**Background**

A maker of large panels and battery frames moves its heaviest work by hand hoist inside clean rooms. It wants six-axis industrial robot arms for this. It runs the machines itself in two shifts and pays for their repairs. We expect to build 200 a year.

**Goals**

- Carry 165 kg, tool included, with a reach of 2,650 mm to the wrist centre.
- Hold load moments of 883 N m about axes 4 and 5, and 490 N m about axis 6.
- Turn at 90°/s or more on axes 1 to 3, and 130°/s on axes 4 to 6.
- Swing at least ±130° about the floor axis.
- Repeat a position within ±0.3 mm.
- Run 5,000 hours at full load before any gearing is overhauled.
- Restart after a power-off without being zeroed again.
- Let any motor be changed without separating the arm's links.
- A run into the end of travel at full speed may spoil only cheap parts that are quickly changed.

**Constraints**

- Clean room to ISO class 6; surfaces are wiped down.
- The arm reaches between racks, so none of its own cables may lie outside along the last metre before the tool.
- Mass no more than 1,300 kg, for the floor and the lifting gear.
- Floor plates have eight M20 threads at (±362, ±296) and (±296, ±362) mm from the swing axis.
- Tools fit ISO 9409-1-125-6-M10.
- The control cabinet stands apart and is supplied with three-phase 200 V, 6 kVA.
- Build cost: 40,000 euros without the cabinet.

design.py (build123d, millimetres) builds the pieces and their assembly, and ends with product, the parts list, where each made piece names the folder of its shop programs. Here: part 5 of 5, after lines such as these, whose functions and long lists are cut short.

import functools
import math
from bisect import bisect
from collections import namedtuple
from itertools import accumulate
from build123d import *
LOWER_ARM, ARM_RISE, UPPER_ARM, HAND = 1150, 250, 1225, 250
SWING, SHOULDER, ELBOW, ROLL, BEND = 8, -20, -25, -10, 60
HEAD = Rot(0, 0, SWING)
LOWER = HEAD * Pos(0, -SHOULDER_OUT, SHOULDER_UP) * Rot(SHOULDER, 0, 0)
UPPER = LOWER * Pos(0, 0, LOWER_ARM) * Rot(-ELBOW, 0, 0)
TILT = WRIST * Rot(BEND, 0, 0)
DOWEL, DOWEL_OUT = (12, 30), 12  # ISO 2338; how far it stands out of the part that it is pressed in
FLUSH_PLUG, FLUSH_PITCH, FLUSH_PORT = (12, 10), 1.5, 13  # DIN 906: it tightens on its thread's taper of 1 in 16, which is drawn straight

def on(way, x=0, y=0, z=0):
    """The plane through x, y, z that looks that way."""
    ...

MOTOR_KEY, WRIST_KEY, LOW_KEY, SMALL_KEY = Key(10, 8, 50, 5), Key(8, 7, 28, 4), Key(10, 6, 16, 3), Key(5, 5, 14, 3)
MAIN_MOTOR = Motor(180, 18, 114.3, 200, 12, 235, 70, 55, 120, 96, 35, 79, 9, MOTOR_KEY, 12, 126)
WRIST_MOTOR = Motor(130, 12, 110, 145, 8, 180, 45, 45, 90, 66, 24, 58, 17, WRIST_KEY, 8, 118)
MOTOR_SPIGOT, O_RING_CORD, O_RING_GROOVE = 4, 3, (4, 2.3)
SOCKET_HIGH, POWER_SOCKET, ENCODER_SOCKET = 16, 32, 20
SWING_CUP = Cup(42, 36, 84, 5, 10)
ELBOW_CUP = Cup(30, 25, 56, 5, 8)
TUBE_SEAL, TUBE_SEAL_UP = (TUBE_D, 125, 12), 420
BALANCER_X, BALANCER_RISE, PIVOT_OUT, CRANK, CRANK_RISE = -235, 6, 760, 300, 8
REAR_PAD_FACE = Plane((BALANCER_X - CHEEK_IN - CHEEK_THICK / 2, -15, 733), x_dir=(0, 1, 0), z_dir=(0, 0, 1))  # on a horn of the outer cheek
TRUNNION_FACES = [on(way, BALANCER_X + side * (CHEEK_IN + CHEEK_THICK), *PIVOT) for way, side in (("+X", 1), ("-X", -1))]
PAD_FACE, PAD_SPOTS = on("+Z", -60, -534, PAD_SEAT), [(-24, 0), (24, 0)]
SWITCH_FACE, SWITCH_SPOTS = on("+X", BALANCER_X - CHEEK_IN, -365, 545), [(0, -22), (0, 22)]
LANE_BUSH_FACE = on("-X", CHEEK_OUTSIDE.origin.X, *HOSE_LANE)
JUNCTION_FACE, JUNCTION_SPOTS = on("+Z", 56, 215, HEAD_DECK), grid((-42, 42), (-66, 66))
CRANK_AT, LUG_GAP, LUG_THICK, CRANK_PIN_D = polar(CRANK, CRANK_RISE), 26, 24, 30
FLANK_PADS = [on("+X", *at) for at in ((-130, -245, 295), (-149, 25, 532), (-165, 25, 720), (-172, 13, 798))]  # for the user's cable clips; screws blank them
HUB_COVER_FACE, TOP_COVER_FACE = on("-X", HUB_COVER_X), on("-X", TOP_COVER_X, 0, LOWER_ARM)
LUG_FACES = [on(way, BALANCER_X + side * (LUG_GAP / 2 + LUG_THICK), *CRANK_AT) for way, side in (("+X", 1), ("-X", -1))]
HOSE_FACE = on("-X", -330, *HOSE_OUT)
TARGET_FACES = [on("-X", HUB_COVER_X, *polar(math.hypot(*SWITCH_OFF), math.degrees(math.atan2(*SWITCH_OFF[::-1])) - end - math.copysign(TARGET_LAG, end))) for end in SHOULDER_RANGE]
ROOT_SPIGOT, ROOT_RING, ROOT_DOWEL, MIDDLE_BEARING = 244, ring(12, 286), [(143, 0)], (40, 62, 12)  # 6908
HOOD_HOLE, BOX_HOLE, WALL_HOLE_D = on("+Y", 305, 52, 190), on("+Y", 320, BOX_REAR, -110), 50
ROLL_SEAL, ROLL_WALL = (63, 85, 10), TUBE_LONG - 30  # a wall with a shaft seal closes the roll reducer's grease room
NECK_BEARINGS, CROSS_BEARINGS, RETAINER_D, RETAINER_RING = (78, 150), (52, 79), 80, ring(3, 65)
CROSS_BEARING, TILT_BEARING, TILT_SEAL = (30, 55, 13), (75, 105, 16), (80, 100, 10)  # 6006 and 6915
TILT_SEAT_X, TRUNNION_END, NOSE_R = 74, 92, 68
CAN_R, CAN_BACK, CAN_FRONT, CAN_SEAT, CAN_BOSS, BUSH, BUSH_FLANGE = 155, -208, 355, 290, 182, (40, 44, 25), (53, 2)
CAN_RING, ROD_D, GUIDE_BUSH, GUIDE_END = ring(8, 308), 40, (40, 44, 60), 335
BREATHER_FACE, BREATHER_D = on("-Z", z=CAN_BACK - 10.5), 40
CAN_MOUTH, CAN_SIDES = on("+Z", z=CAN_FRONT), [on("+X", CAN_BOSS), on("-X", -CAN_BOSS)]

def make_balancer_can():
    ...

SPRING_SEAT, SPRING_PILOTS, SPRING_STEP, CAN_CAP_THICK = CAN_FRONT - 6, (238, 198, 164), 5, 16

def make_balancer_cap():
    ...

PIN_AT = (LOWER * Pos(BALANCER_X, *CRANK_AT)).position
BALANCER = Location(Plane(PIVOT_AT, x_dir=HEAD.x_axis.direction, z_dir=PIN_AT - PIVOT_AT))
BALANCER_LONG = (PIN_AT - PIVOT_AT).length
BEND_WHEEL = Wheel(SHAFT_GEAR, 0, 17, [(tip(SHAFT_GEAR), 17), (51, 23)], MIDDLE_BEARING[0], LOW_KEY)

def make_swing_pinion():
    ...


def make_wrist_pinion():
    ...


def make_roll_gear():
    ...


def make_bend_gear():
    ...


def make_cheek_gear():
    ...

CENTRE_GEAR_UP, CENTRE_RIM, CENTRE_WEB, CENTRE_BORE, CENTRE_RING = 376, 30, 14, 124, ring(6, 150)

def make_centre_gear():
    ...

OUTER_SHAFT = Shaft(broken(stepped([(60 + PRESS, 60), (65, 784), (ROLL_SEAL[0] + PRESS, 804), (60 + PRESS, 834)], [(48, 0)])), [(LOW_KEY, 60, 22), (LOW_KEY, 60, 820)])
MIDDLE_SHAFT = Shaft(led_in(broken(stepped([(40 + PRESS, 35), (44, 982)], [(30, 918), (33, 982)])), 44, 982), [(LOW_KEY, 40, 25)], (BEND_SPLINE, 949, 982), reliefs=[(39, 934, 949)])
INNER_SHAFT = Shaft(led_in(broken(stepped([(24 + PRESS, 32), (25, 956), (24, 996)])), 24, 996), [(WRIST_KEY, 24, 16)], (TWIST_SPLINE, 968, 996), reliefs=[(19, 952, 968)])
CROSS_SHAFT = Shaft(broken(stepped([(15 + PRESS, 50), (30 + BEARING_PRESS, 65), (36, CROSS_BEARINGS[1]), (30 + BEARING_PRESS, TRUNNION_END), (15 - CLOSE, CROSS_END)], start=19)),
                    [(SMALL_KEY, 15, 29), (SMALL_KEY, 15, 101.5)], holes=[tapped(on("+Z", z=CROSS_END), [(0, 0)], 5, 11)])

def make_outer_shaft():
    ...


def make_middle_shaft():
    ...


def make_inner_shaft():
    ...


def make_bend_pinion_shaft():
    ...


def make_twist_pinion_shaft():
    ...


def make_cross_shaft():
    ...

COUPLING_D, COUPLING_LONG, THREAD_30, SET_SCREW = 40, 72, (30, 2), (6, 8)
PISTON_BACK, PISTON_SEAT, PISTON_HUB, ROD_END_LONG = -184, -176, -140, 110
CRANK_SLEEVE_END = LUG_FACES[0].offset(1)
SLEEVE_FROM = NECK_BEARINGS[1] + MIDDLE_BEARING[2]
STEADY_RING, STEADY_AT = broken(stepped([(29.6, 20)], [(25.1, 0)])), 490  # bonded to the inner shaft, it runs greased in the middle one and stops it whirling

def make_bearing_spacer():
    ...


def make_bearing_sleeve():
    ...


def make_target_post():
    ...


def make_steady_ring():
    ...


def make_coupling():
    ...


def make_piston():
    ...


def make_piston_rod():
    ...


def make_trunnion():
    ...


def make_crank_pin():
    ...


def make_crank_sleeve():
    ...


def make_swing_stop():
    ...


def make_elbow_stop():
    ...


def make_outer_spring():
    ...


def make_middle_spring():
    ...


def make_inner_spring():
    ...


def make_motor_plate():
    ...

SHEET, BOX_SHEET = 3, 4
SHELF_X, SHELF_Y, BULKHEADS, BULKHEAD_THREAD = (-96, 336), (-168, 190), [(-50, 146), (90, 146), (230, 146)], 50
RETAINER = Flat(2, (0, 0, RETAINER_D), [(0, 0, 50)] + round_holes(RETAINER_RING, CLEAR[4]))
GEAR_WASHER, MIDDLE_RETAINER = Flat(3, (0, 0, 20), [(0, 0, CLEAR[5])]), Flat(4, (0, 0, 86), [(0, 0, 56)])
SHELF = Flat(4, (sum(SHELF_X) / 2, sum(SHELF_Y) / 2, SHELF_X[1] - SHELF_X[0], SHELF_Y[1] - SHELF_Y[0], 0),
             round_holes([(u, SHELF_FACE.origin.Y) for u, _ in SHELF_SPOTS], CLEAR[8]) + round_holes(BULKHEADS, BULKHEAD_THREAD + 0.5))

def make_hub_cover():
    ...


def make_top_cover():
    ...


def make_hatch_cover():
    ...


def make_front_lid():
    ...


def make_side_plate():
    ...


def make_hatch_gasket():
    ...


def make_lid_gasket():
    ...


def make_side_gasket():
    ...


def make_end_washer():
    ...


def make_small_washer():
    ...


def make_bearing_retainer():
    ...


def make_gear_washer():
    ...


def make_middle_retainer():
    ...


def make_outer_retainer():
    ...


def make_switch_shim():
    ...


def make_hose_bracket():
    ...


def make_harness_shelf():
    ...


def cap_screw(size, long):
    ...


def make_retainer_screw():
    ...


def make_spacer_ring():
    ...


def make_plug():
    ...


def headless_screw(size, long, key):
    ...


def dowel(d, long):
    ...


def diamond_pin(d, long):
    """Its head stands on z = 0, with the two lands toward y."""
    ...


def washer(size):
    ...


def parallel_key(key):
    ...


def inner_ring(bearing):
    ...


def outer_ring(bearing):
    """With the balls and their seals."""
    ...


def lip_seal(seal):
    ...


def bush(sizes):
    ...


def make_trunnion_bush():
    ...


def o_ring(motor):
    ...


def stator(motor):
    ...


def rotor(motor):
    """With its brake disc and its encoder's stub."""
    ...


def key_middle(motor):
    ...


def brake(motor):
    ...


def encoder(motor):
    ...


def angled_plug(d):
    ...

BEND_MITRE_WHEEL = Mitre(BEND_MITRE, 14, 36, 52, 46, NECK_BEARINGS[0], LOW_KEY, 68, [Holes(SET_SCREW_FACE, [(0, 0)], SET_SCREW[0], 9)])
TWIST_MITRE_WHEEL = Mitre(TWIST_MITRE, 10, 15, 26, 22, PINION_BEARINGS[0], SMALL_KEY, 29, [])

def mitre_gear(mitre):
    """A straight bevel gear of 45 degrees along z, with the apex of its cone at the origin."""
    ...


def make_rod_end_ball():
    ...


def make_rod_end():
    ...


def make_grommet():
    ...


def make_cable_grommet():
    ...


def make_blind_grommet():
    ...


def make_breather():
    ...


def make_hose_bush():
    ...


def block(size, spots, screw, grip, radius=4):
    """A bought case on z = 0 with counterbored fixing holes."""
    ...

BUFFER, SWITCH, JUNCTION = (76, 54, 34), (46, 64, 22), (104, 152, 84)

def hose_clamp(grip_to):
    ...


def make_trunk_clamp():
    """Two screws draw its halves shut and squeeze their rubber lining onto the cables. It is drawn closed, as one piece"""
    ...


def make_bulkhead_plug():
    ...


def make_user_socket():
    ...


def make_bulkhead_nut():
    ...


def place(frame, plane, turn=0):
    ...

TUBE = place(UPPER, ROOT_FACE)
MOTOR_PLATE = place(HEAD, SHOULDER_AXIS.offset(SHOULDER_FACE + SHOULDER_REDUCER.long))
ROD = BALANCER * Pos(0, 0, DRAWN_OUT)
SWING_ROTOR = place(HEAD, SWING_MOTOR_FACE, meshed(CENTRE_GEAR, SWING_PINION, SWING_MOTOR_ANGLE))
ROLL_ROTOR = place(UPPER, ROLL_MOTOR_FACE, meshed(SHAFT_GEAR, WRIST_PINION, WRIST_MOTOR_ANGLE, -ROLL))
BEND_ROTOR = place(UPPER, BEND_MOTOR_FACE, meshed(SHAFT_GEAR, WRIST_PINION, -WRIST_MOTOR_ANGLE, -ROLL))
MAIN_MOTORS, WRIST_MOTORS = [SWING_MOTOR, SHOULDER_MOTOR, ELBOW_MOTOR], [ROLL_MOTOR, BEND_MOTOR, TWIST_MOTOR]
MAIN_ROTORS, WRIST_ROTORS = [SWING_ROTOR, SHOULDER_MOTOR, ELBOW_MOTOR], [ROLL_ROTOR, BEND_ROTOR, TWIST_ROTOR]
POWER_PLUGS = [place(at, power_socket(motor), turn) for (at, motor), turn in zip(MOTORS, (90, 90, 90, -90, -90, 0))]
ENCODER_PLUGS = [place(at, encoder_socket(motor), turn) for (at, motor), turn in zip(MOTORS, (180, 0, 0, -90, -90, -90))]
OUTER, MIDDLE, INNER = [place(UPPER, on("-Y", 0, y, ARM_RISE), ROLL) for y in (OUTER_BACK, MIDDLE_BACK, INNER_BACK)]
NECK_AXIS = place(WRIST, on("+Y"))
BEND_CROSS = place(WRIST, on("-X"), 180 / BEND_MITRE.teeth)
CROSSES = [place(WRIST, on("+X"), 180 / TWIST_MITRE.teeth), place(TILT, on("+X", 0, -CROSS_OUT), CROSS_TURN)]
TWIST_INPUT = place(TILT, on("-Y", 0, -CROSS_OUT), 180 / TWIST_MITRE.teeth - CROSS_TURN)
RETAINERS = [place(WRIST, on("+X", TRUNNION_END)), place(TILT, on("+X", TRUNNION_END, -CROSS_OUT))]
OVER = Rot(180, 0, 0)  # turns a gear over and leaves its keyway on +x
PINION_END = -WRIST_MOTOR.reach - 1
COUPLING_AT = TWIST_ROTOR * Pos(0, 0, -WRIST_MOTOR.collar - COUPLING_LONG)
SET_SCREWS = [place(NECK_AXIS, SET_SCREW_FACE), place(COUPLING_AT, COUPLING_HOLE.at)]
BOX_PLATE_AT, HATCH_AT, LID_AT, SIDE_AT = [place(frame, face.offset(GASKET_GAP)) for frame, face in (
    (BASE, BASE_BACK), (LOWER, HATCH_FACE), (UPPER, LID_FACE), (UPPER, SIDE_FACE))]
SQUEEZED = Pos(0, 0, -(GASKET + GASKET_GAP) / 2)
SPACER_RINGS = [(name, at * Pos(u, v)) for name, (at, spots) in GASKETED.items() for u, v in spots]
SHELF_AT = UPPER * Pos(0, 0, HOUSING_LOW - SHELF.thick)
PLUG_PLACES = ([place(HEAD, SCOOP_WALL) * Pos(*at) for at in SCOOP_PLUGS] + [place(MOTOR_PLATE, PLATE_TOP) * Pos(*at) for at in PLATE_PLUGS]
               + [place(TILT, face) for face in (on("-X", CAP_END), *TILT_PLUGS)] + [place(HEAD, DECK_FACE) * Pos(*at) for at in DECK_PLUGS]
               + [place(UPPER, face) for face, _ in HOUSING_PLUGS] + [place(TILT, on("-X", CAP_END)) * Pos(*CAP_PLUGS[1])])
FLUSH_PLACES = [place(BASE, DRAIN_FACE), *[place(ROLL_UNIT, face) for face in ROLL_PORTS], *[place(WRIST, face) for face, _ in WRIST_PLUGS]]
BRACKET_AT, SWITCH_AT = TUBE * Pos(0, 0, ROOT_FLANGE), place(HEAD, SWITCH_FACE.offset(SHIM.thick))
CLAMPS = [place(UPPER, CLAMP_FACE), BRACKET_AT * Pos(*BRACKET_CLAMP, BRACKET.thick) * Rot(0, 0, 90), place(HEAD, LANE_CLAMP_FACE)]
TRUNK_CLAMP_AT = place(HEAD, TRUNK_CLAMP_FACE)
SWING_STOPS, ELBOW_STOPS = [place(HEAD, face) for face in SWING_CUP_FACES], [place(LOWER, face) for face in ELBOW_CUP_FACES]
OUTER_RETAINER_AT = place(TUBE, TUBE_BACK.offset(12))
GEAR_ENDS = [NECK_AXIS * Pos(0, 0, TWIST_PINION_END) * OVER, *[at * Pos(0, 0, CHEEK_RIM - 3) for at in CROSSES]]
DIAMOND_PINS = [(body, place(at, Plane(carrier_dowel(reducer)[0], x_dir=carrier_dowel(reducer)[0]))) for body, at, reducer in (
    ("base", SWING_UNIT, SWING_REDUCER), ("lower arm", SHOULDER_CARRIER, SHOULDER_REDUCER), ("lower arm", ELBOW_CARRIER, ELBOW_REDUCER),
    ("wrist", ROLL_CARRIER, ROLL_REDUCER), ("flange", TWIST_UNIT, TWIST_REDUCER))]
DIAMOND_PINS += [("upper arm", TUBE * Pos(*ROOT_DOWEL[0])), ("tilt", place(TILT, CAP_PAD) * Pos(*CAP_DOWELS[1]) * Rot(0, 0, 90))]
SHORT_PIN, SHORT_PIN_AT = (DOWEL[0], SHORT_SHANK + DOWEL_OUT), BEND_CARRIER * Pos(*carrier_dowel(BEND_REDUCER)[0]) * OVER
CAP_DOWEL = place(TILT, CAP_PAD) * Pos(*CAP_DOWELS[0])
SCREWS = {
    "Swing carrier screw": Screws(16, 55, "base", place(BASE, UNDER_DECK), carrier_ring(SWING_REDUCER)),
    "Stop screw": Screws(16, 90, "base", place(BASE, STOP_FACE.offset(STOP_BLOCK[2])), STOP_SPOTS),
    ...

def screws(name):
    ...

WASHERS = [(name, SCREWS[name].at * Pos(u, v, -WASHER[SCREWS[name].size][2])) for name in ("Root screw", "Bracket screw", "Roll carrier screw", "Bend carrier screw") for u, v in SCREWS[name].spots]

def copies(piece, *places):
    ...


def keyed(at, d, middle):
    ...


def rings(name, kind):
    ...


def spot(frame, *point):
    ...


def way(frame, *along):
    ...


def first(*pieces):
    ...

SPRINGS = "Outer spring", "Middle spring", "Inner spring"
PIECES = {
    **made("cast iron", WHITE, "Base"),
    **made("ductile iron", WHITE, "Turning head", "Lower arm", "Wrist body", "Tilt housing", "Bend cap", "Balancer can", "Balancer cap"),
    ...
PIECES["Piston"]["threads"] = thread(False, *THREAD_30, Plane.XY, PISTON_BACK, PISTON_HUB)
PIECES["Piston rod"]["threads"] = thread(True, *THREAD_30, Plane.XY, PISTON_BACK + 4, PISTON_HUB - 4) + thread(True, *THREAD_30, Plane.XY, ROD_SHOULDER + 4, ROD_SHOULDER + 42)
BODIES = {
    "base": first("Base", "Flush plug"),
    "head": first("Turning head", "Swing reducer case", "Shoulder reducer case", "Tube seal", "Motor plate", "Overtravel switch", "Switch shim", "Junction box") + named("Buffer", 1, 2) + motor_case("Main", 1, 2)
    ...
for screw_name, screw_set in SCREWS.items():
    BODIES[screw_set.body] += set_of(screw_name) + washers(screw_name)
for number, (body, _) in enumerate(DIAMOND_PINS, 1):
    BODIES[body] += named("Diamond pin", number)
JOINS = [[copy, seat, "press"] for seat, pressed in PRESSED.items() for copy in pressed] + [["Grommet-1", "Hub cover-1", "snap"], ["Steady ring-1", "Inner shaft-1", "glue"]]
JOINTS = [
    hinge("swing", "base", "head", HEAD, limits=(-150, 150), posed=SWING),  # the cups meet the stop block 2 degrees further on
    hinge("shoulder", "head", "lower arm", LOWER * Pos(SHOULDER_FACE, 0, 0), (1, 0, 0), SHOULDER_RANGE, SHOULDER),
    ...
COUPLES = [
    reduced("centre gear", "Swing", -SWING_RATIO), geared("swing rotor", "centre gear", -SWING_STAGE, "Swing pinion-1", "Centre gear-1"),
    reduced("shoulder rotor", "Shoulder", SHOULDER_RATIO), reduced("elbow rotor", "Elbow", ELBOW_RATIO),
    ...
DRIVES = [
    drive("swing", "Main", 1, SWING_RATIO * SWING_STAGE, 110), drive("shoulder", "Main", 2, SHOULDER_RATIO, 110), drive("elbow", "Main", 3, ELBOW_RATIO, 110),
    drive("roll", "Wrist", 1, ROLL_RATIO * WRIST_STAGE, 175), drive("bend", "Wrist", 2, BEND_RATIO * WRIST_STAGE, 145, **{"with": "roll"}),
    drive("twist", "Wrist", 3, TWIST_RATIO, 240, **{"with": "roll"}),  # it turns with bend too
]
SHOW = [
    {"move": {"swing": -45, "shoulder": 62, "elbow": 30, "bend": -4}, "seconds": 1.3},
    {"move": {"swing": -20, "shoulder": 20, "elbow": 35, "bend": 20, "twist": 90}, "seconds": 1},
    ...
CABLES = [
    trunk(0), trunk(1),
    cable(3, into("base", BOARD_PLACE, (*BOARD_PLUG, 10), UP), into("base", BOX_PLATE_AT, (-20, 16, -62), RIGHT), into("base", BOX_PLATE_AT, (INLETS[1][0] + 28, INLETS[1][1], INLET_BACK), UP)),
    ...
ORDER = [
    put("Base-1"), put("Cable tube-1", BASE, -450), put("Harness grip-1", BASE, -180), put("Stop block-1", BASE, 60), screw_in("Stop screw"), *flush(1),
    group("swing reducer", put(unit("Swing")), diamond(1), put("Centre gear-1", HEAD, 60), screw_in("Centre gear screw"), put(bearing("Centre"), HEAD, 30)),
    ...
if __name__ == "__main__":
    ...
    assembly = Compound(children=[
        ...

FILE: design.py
        *copies(stator(WRIST_MOTOR), *WRIST_MOTORS),  # Wrist stator
        *copies(rotor(WRIST_MOTOR), *WRIST_ROTORS),  # Wrist rotor
        *copies(brake(WRIST_MOTOR), *WRIST_MOTORS),  # Wrist brake
        *copies(encoder(WRIST_MOTOR), *WRIST_MOTORS),  # Wrist encoder
        *copies(o_ring(WRIST_MOTOR), *[at * Pos(0, 0, O_RING_GROOVE[1] / 2) for at in WRIST_MOTORS]),  # Wrist O-ring
        *copies(parallel_key(WRIST_KEY), *[keyed(at, WRIST_MOTOR.shaft, key_middle(WRIST_MOTOR)) for at in WRIST_ROTORS], keyed(INNER, *INNER_SHAFT.keys[0][1:])),  # Wrist key
        *copies(angled_plug(POWER_SOCKET), *POWER_PLUGS),  # Power plug
        *copies(angled_plug(ENCODER_SOCKET), *ENCODER_PLUGS),  # Encoder plug
        # turning head
        HEAD * Pos(0, 0, CENTRE_GEAR_UP) * make_centre_gear(),  # Centre gear-1
        SWING_ROTOR * Pos(0, 0, -MAIN_MOTOR.reach - 1) * make_swing_pinion(),  # Swing pinion-1
        *copies(make_end_washer(), SWING_ROTOR * Pos(0, 0, -MAIN_MOTOR.reach - 1) * OVER, place(LOWER, CRANK_SLEEVE_END)),  # End washer
        HEAD * Pos(0, 0, TUBE_SEAL_UP + TUBE_SEAL[2]) * OVER * lip_seal(TUBE_SEAL),  # Tube seal-1
        MOTOR_PLATE * make_motor_plate(),  # Motor plate-1
        *copies(block(BUFFER, PAD_SPOTS, 8, 6, 8), place(HEAD, PAD_FACE), place(HEAD, REAR_PAD_FACE)),  # Buffer
        *copies(make_swing_stop(), *SWING_STOPS),  # Swing stop
        *copies(cap_screw(SWING_CUP.screw, 2 * SWING_CUP.screw), *[at * Pos(0, 0, SWING_CUP.floor) for at in SWING_STOPS]),  # Swing stop screw
        place(HEAD, SWITCH_FACE) * make_switch_shim(),  # Switch shim-1
        SWITCH_AT * block(SWITCH, SWITCH_SPOTS, 5, 10),  # Overtravel switch-1
        place(HEAD, JUNCTION_FACE) * block(JUNCTION, JUNCTION_SPOTS, 5, 10),  # Junction box-1
        TRUNK_CLAMP_AT * make_trunk_clamp(),  # Trunk clamp-1
        *copies(make_plug(), *PLUG_PLACES),  # Screw plug
        *copies(headless_screw(*FLUSH_PLUG, 6), *FLUSH_PLACES),  # Flush plug
        # balancer
        BALANCER * make_balancer_can(),  # Balancer can-1
        BALANCER * make_balancer_cap(),  # Balancer cap-1
        BALANCER * Pos(0, 0, GUIDE_END - GUIDE_BUSH[2]) * bush(GUIDE_BUSH),  # Guide bush-1
        *copies(make_trunnion_bush(), *[place(BALANCER, face.offset(-BUSH[2])) for face in CAN_SIDES]),  # Trunnion bush
        *copies(make_trunnion(), *[place(HEAD, face) for face in TRUNNION_FACES]),  # Trunnion
        ROD * make_piston_rod(),  # Piston rod-1
        ROD * make_piston(),  # Piston-1
        BALANCER * Pos(0, 0, BALANCER_LONG) * make_rod_end(),  # Rod end-1
        place(LOWER, on("+X", BALANCER_X, *CRANK_AT)) * make_rod_end_ball(),  # Rod end ball-1
        ROD * Pos(0, 0, PISTON_SEAT) * make_outer_spring(),  # Outer spring-1
        ROD * Pos(0, 0, PISTON_SEAT + SPRING_STEP) * make_middle_spring(),  # Middle spring-1
        ROD * Pos(0, 0, PISTON_SEAT + 2 * SPRING_STEP) * make_inner_spring(),  # Inner spring-1
        place(BALANCER, BREATHER_FACE) * make_breather(),  # Breather-1
        place(LOWER, LUG_FACES[1]) * make_crank_pin(),  # Crank pin-1
        place(LOWER, CRANK_SLEEVE_END) * OVER * make_crank_sleeve(),  # Crank sleeve-1
        # lower arm
        place(LOWER, HUB_COVER_FACE) * make_hub_cover(),  # Hub cover-1
        place(LOWER, HUB_COVER_FACE.offset(SHEET)) * make_grommet(),  # Grommet-1
        place(LOWER, TOP_COVER_FACE) * make_top_cover(),  # Top cover-1
        *copies(make_hose_bush(), place(LOWER, HOSE_FACE), place(HEAD, LANE_BUSH_FACE)),  # Hose bush
        *copies(make_target_post(), *[place(LOWER, face) for face in TARGET_FACES]),  # Target post
        *copies(make_elbow_stop(), *ELBOW_STOPS),  # Elbow stop
        *copies(cap_screw(ELBOW_CUP.screw, 2 * ELBOW_CUP.screw), *[at * Pos(0, 0, ELBOW_CUP.floor) for at in ELBOW_STOPS]),  # Elbow stop screw
        *copies(cap_screw(8, 12), *[place(LOWER, face) for face in FLANK_PADS]),  # Blanking screw
        HATCH_AT * make_hatch_cover(),  # Hatch cover-1
        HATCH_AT * SQUEEZED * make_hatch_gasket(),  # Hatch gasket-1
        # elbow housing
        LID_AT * make_front_lid(),  # Front lid-1
        LID_AT * SQUEEZED * make_lid_gasket(),  # Lid gasket-1
        SIDE_AT * make_side_plate(),  # Side plate-1
        SIDE_AT * SQUEEZED * make_side_gasket(),  # Side gasket-1
        SIDE_AT * Pos(0, 0, SHEET) * make_user_socket(),  # User socket-1
        SHELF_AT * make_harness_shelf(),  # Harness shelf-1
        *copies(make_bulkhead_plug(), *[SHELF_AT * Pos(*at) * OVER for at in BULKHEADS]),  # Bulkhead plug
        *copies(make_bulkhead_nut(), *[SHELF_AT * Pos(*at, SHELF.thick) for at in BULKHEADS], SIDE_AT * OVER),  # Bulkhead nut
        CLAMPS[0] * hose_clamp(20),  # Hose clamp-1
        BRACKET_AT * make_hose_bracket(),  # Hose bracket-1
        *copies(hose_clamp(30), *CLAMPS[1:]),  # Hose guide
        place(UPPER, HOOD_HOLE) * make_cable_grommet(),  # Cable grommet-1
        place(UPPER, BOX_HOLE) * make_blind_grommet(),  # Blind grommet-1
        # wrist drive
        *copies(make_wrist_pinion(), ROLL_ROTOR * Pos(0, 0, PINION_END), BEND_ROTOR * Pos(0, 0, -WRIST_MOTOR.collar) * OVER),  # Wrist pinion
        *copies(make_small_washer(), *[at * Pos(0, 0, PINION_END) * OVER for at in (ROLL_ROTOR, BEND_ROTOR)]),  # Small washer
        OUTER * make_roll_gear(),  # Roll gear-1
        MIDDLE * Pos(0, 0, MIDDLE_BEARING[2] + BEND_WHEEL.outside[-1][1]) * OVER * make_bend_gear(),  # Bend gear-1
        MIDDLE * Pos(0, 0, MIDDLE_BEARING[2]) * Rot(0, 0, -ROLL) * make_middle_retainer(),  # Middle retainer-1
        OUTER_RETAINER_AT * make_outer_retainer(),  # Outer retainer-1
        TUBE * Pos(0, 0, ROLL_WALL - ROLL_SEAL[2]) * lip_seal(ROLL_SEAL),  # Roll seal-1
        COUPLING_AT * make_coupling(),  # Coupling-1
        OUTER * make_outer_shaft(),  # Outer shaft-1
        MIDDLE * make_middle_shaft(),  # Middle shaft-1
        INNER * make_inner_shaft(),  # Inner shaft-1
        NECK_AXIS * make_bend_pinion_shaft(),  # Bend pinion shaft-1
        NECK_AXIS * make_twist_pinion_shaft(),  # Twist pinion shaft-1
        NECK_AXIS * Pos(0, 0, NECK_BEARINGS[0] + MIDDLE_BEARING[2]) * make_bearing_spacer(),  # Bearing spacer-1
        NECK_AXIS * Pos(0, 0, SLEEVE_FROM) * make_bearing_sleeve(),  # Bearing sleeve-1
        INNER * Pos(0, 0, STEADY_AT) * make_steady_ring(),  # Steady ring-1
        *copies(make_cross_shaft(), *CROSSES),  # Cross shaft
        *copies(make_bearing_retainer(), *RETAINERS),  # Bearing retainer
        *copies(make_retainer_screw(), *[at * Pos(u, v, RETAINER.thick) for at in RETAINERS for u, v in RETAINER_RING]),  # Retainer screw
        *copies(mitre_gear(BEND_MITRE_WHEEL), NECK_AXIS, BEND_CROSS),  # Bend mitre
        *copies(mitre_gear(TWIST_MITRE_WHEEL), NECK_AXIS, *CROSSES, TWIST_INPUT),  # Twist mitre
        *copies(make_cheek_gear(), *[at * OVER for at in GEAR_ENDS[1:]]),  # Cheek gear
        *copies(make_gear_washer(), *GEAR_ENDS),  # Gear washer
        *copies(cap_screw(5, 12), *[at * Pos(0, 0, GEAR_WASHER.thick) for at in GEAR_ENDS]),  # Gear screw
        *copies(headless_screw(*SET_SCREW, 3), *SET_SCREWS),  # Set screw
        place(TILT, on("+X", TILT_SEAT_X - TILT_SEAL[2])) * lip_seal(TILT_SEAL),  # Tilt seal-1
        *copies(parallel_key(LOW_KEY), *[keyed(OUTER, *key[1:]) for key in OUTER_SHAFT.keys], keyed(MIDDLE, *MIDDLE_SHAFT.keys[0][1:]),
                *[keyed(at, BEND_MITRE_WHEEL.bore, BEND_MITRE_WHEEL.key_at) for at in (NECK_AXIS, BEND_CROSS)]),  # Low key
        *copies(parallel_key(SMALL_KEY), *[keyed(at, TWIST_MITRE_WHEEL.bore, TWIST_MITRE_WHEEL.key_at) for at in (NECK_AXIS, *CROSSES, TWIST_INPUT)],
                *[keyed(at, *CROSS_SHAFT.keys[1][1:]) for at in CROSSES]),  # Small key
        *copies(make_spacer_ring(), *[at for _, at in SPACER_RINGS]),  # Spacer ring
        # bearings
        *rings("Centre bearing", inner_ring),  # Centre bearing inner ring
        *rings("Centre bearing", outer_ring),  # Centre bearing outer ring
        *rings("Outer bearing", inner_ring),  # Outer bearing inner ring
        *rings("Outer bearing", outer_ring),  # Outer bearing outer ring
        *rings("Middle bearing", inner_ring),  # Middle bearing inner ring
        *rings("Middle bearing", outer_ring),  # Middle bearing outer ring
        *rings("Pinion bearing", inner_ring),  # Pinion bearing inner ring
        *rings("Pinion bearing", outer_ring),  # Pinion bearing outer ring
        *rings("Cross bearing", inner_ring),  # Cross bearing inner ring
        *rings("Cross bearing", outer_ring),  # Cross bearing outer ring
        *rings("Tilt bearing", inner_ring),  # Tilt bearing inner ring
        *rings("Tilt bearing", outer_ring),  # Tilt bearing outer ring
        # dowels, washers and screws
        *copies(diamond_pin(*DOWEL), *[at for _, at in DIAMOND_PINS]),  # Diamond pin
        SHORT_PIN_AT * diamond_pin(*SHORT_PIN),  # Short diamond pin-1
        CAP_DOWEL * Pos(0, 0, DOWEL_OUT - DOWEL[1]) * dowel(*DOWEL),  # Dowel-1
        *copies(washer(12), *[at for name, at in WASHERS if SCREWS[name].size == 12]),  # Washer 12
        *copies(washer(10), *[at for name, at in WASHERS if SCREWS[name].size == 10]),  # Washer 10
        *screws("Swing carrier screw"),  # Swing carrier screw
        *screws("Stop screw"),  # Stop screw
        *screws("Connector plate screw"),  # Connector plate screw
        *screws("Inlet screw"),  # Inlet screw
        *screws("Earth screw"),  # Earth screw
        *screws("Swing case screw"),  # Swing case screw
        *screws("Centre gear screw"),  # Centre gear screw
        *screws("Swing motor screw"),  # Swing motor screw
        *screws("Swing pinion screw"),  # Swing pinion screw
        *screws("Shoulder case screw"),  # Shoulder case screw
        *screws("Motor plate screw"),  # Motor plate screw
        *screws("Shoulder motor screw"),  # Shoulder motor screw
        *screws("Shoulder input screw"),  # Shoulder input screw
        *screws("Buffer screw"),  # Buffer screw
        *screws("Rear buffer screw"),  # Rear buffer screw
        *screws("Switch screw"),  # Switch screw
        *screws("Junction screw"),  # Junction screw
        *screws("Tray clamp screw"),  # Tray clamp screw
        *screws("Trunk clamp screw"),  # Trunk clamp screw
        *screws("Ledge screw"),  # Ledge screw
        *screws("Left trunnion screw"),  # Left trunnion screw
        *screws("Right trunnion screw"),  # Right trunnion screw
        *screws("Balancer screw"),  # Balancer screw
        *screws("Crank pin screw"),  # Crank pin screw
        *screws("Crank head screw"),  # Crank head screw
        *screws("Brace pad screw"),  # Brace pad screw
        *screws("Shoulder carrier screw"),  # Shoulder carrier screw
        *screws("Elbow carrier screw"),  # Elbow carrier screw
        *screws("Target screw"),  # Target screw
        *screws("Hub cover screw"),  # Hub cover screw
        *screws("Top cover screw"),  # Top cover screw
        *screws("Hatch screw"),  # Hatch screw
        *screws("Elbow case screw"),  # Elbow case screw
        *screws("Elbow motor screw"),  # Elbow motor screw
        *screws("Elbow input screw"),  # Elbow input screw
        *screws("Root screw"),  # Root screw
        *screws("Bracket screw"),  # Bracket screw
        *screws("Middle retainer screw"),  # Middle retainer screw
        *screws("Outer retainer screw"),  # Outer retainer screw
        *screws("Roll motor screw"),  # Roll motor screw
        *screws("Bend motor screw"),  # Bend motor screw
        *screws("Twist motor screw"),  # Twist motor screw
        *screws("Roll pinion screw"),  # Roll pinion screw
        *screws("Bend pinion screw"),  # Bend pinion screw
        *screws("Lid screw"),  # Lid screw
        *screws("Side plate screw"),  # Side plate screw
        *screws("Shelf screw"),  # Shelf screw
        *screws("Hose clamp screw"),  # Hose clamp screw
        *screws("Hose guide screw"),  # Hose guide screw
        *screws("Roll case screw"),  # Roll case screw
        *screws("Roll carrier screw"),  # Roll carrier screw
        *screws("Bend carrier screw"),  # Bend carrier screw
        *screws("Bend case screw"),  # Bend case screw
        *screws("Bend cap screw"),  # Bend cap screw
        *screws("Wrist cover screw"),  # Wrist cover screw
        *screws("Twist case screw"),  # Twist case screw
        *screws("Flange screw"),  # Flange screw
    ])
    product = {
        "name": "Six-axis clean-room robot, 165 kg",
        "yearly": 200,
        "pieces": PIECES,
        "bodies": BODIES,
        "joins": JOINS,
        "joints": JOINTS,
        "loops": [{"between": ["rod", "lower arm"], "at": list(PIN_AT), "axis": way(LOWER, 1, 0, 0)}],
        "couples": COUPLES,
        "springs": [{"copy": copy, "from": ["rod", spot(ROD, 0, 0, PISTON_SEAT + n * SPRING_STEP)], "to": ["balancer", spot(BALANCER, 0, 0, SPRING_SEAT - n * SPRING_STEP)]}
                    for n, copy in enumerate(first(*SPRINGS))],
        "drives": DRIVES,
        "tools": [{"on": "Tool flange-1", "at": spot(TILT, 0, -HAND, 0), "payload_kg": 165}],
        # Supply: the controller's cabinet, three-phase 200 V, 6 kVA, with the six servo amplifiers, the brake relays and the stop circuit.
        # Motor rail: amplifiers, 200 V; 42 A rated and 75 A peak to each 5.5 kW motor (6 mm2 ETFE), 17 A and 42 A to each 1.8 kW motor (2.5 mm2).
        # The cabinet has the main breaker, and each amplifier trips on overload.
        # An earth core in each motor's power cable bonds its link to the stud on the connector plate.
        # Brake rail: cabinet, 24 V, 1 A a brake, a pair in each motor's power cable. The brakes close without power.
        # Encoder rail: cabinet, 5 V, 0.2 A an encoder, with its serial pair; the battery board holds 3.6 V on all six when the cabinet is off.
        # Inlet 1 takes motors and brakes, inlet 2 encoders, overtravel switch and user lines. Both trunks are torsion cables for 360 degrees a metre, and run up the cable tube to the junction box.
        # From there leads go to the swing and shoulder motors and the switch, and the hose goes through the lower arm to three bulkhead plugs:
        # the elbow motor and its brake (4 x 6 mm2 and a pair, 14 across), the three wrist motors and their brakes (12 x 2.5 mm2 and three pairs, 16 across),
        # and the four encoders with the user lines (24 V, 2 A; 15 across). The three take a circle of 33 in the hose's bore of 36.5.
        # The overtravel switch lies in the two-channel stop circuit, which drops the amplifiers' contactors and sets the brakes.
        "cables": CABLES,
        "order": ORDER,
        "show": SHOW,
        "spec": {"grams": 1300000, "volts": 200, "watts": 6000,  # the cabinet's 6 kVA
                 "mates": [["Tool flange-1", "PCD 125"]],
                 "loads": [{"joint": joint, "newton_metres": allowed} for joint, allowed in (("roll", 883), ("bend", 883), ("twist", 490))]},
        "stands": False,
        "mounted": ["Base-1"],
    }
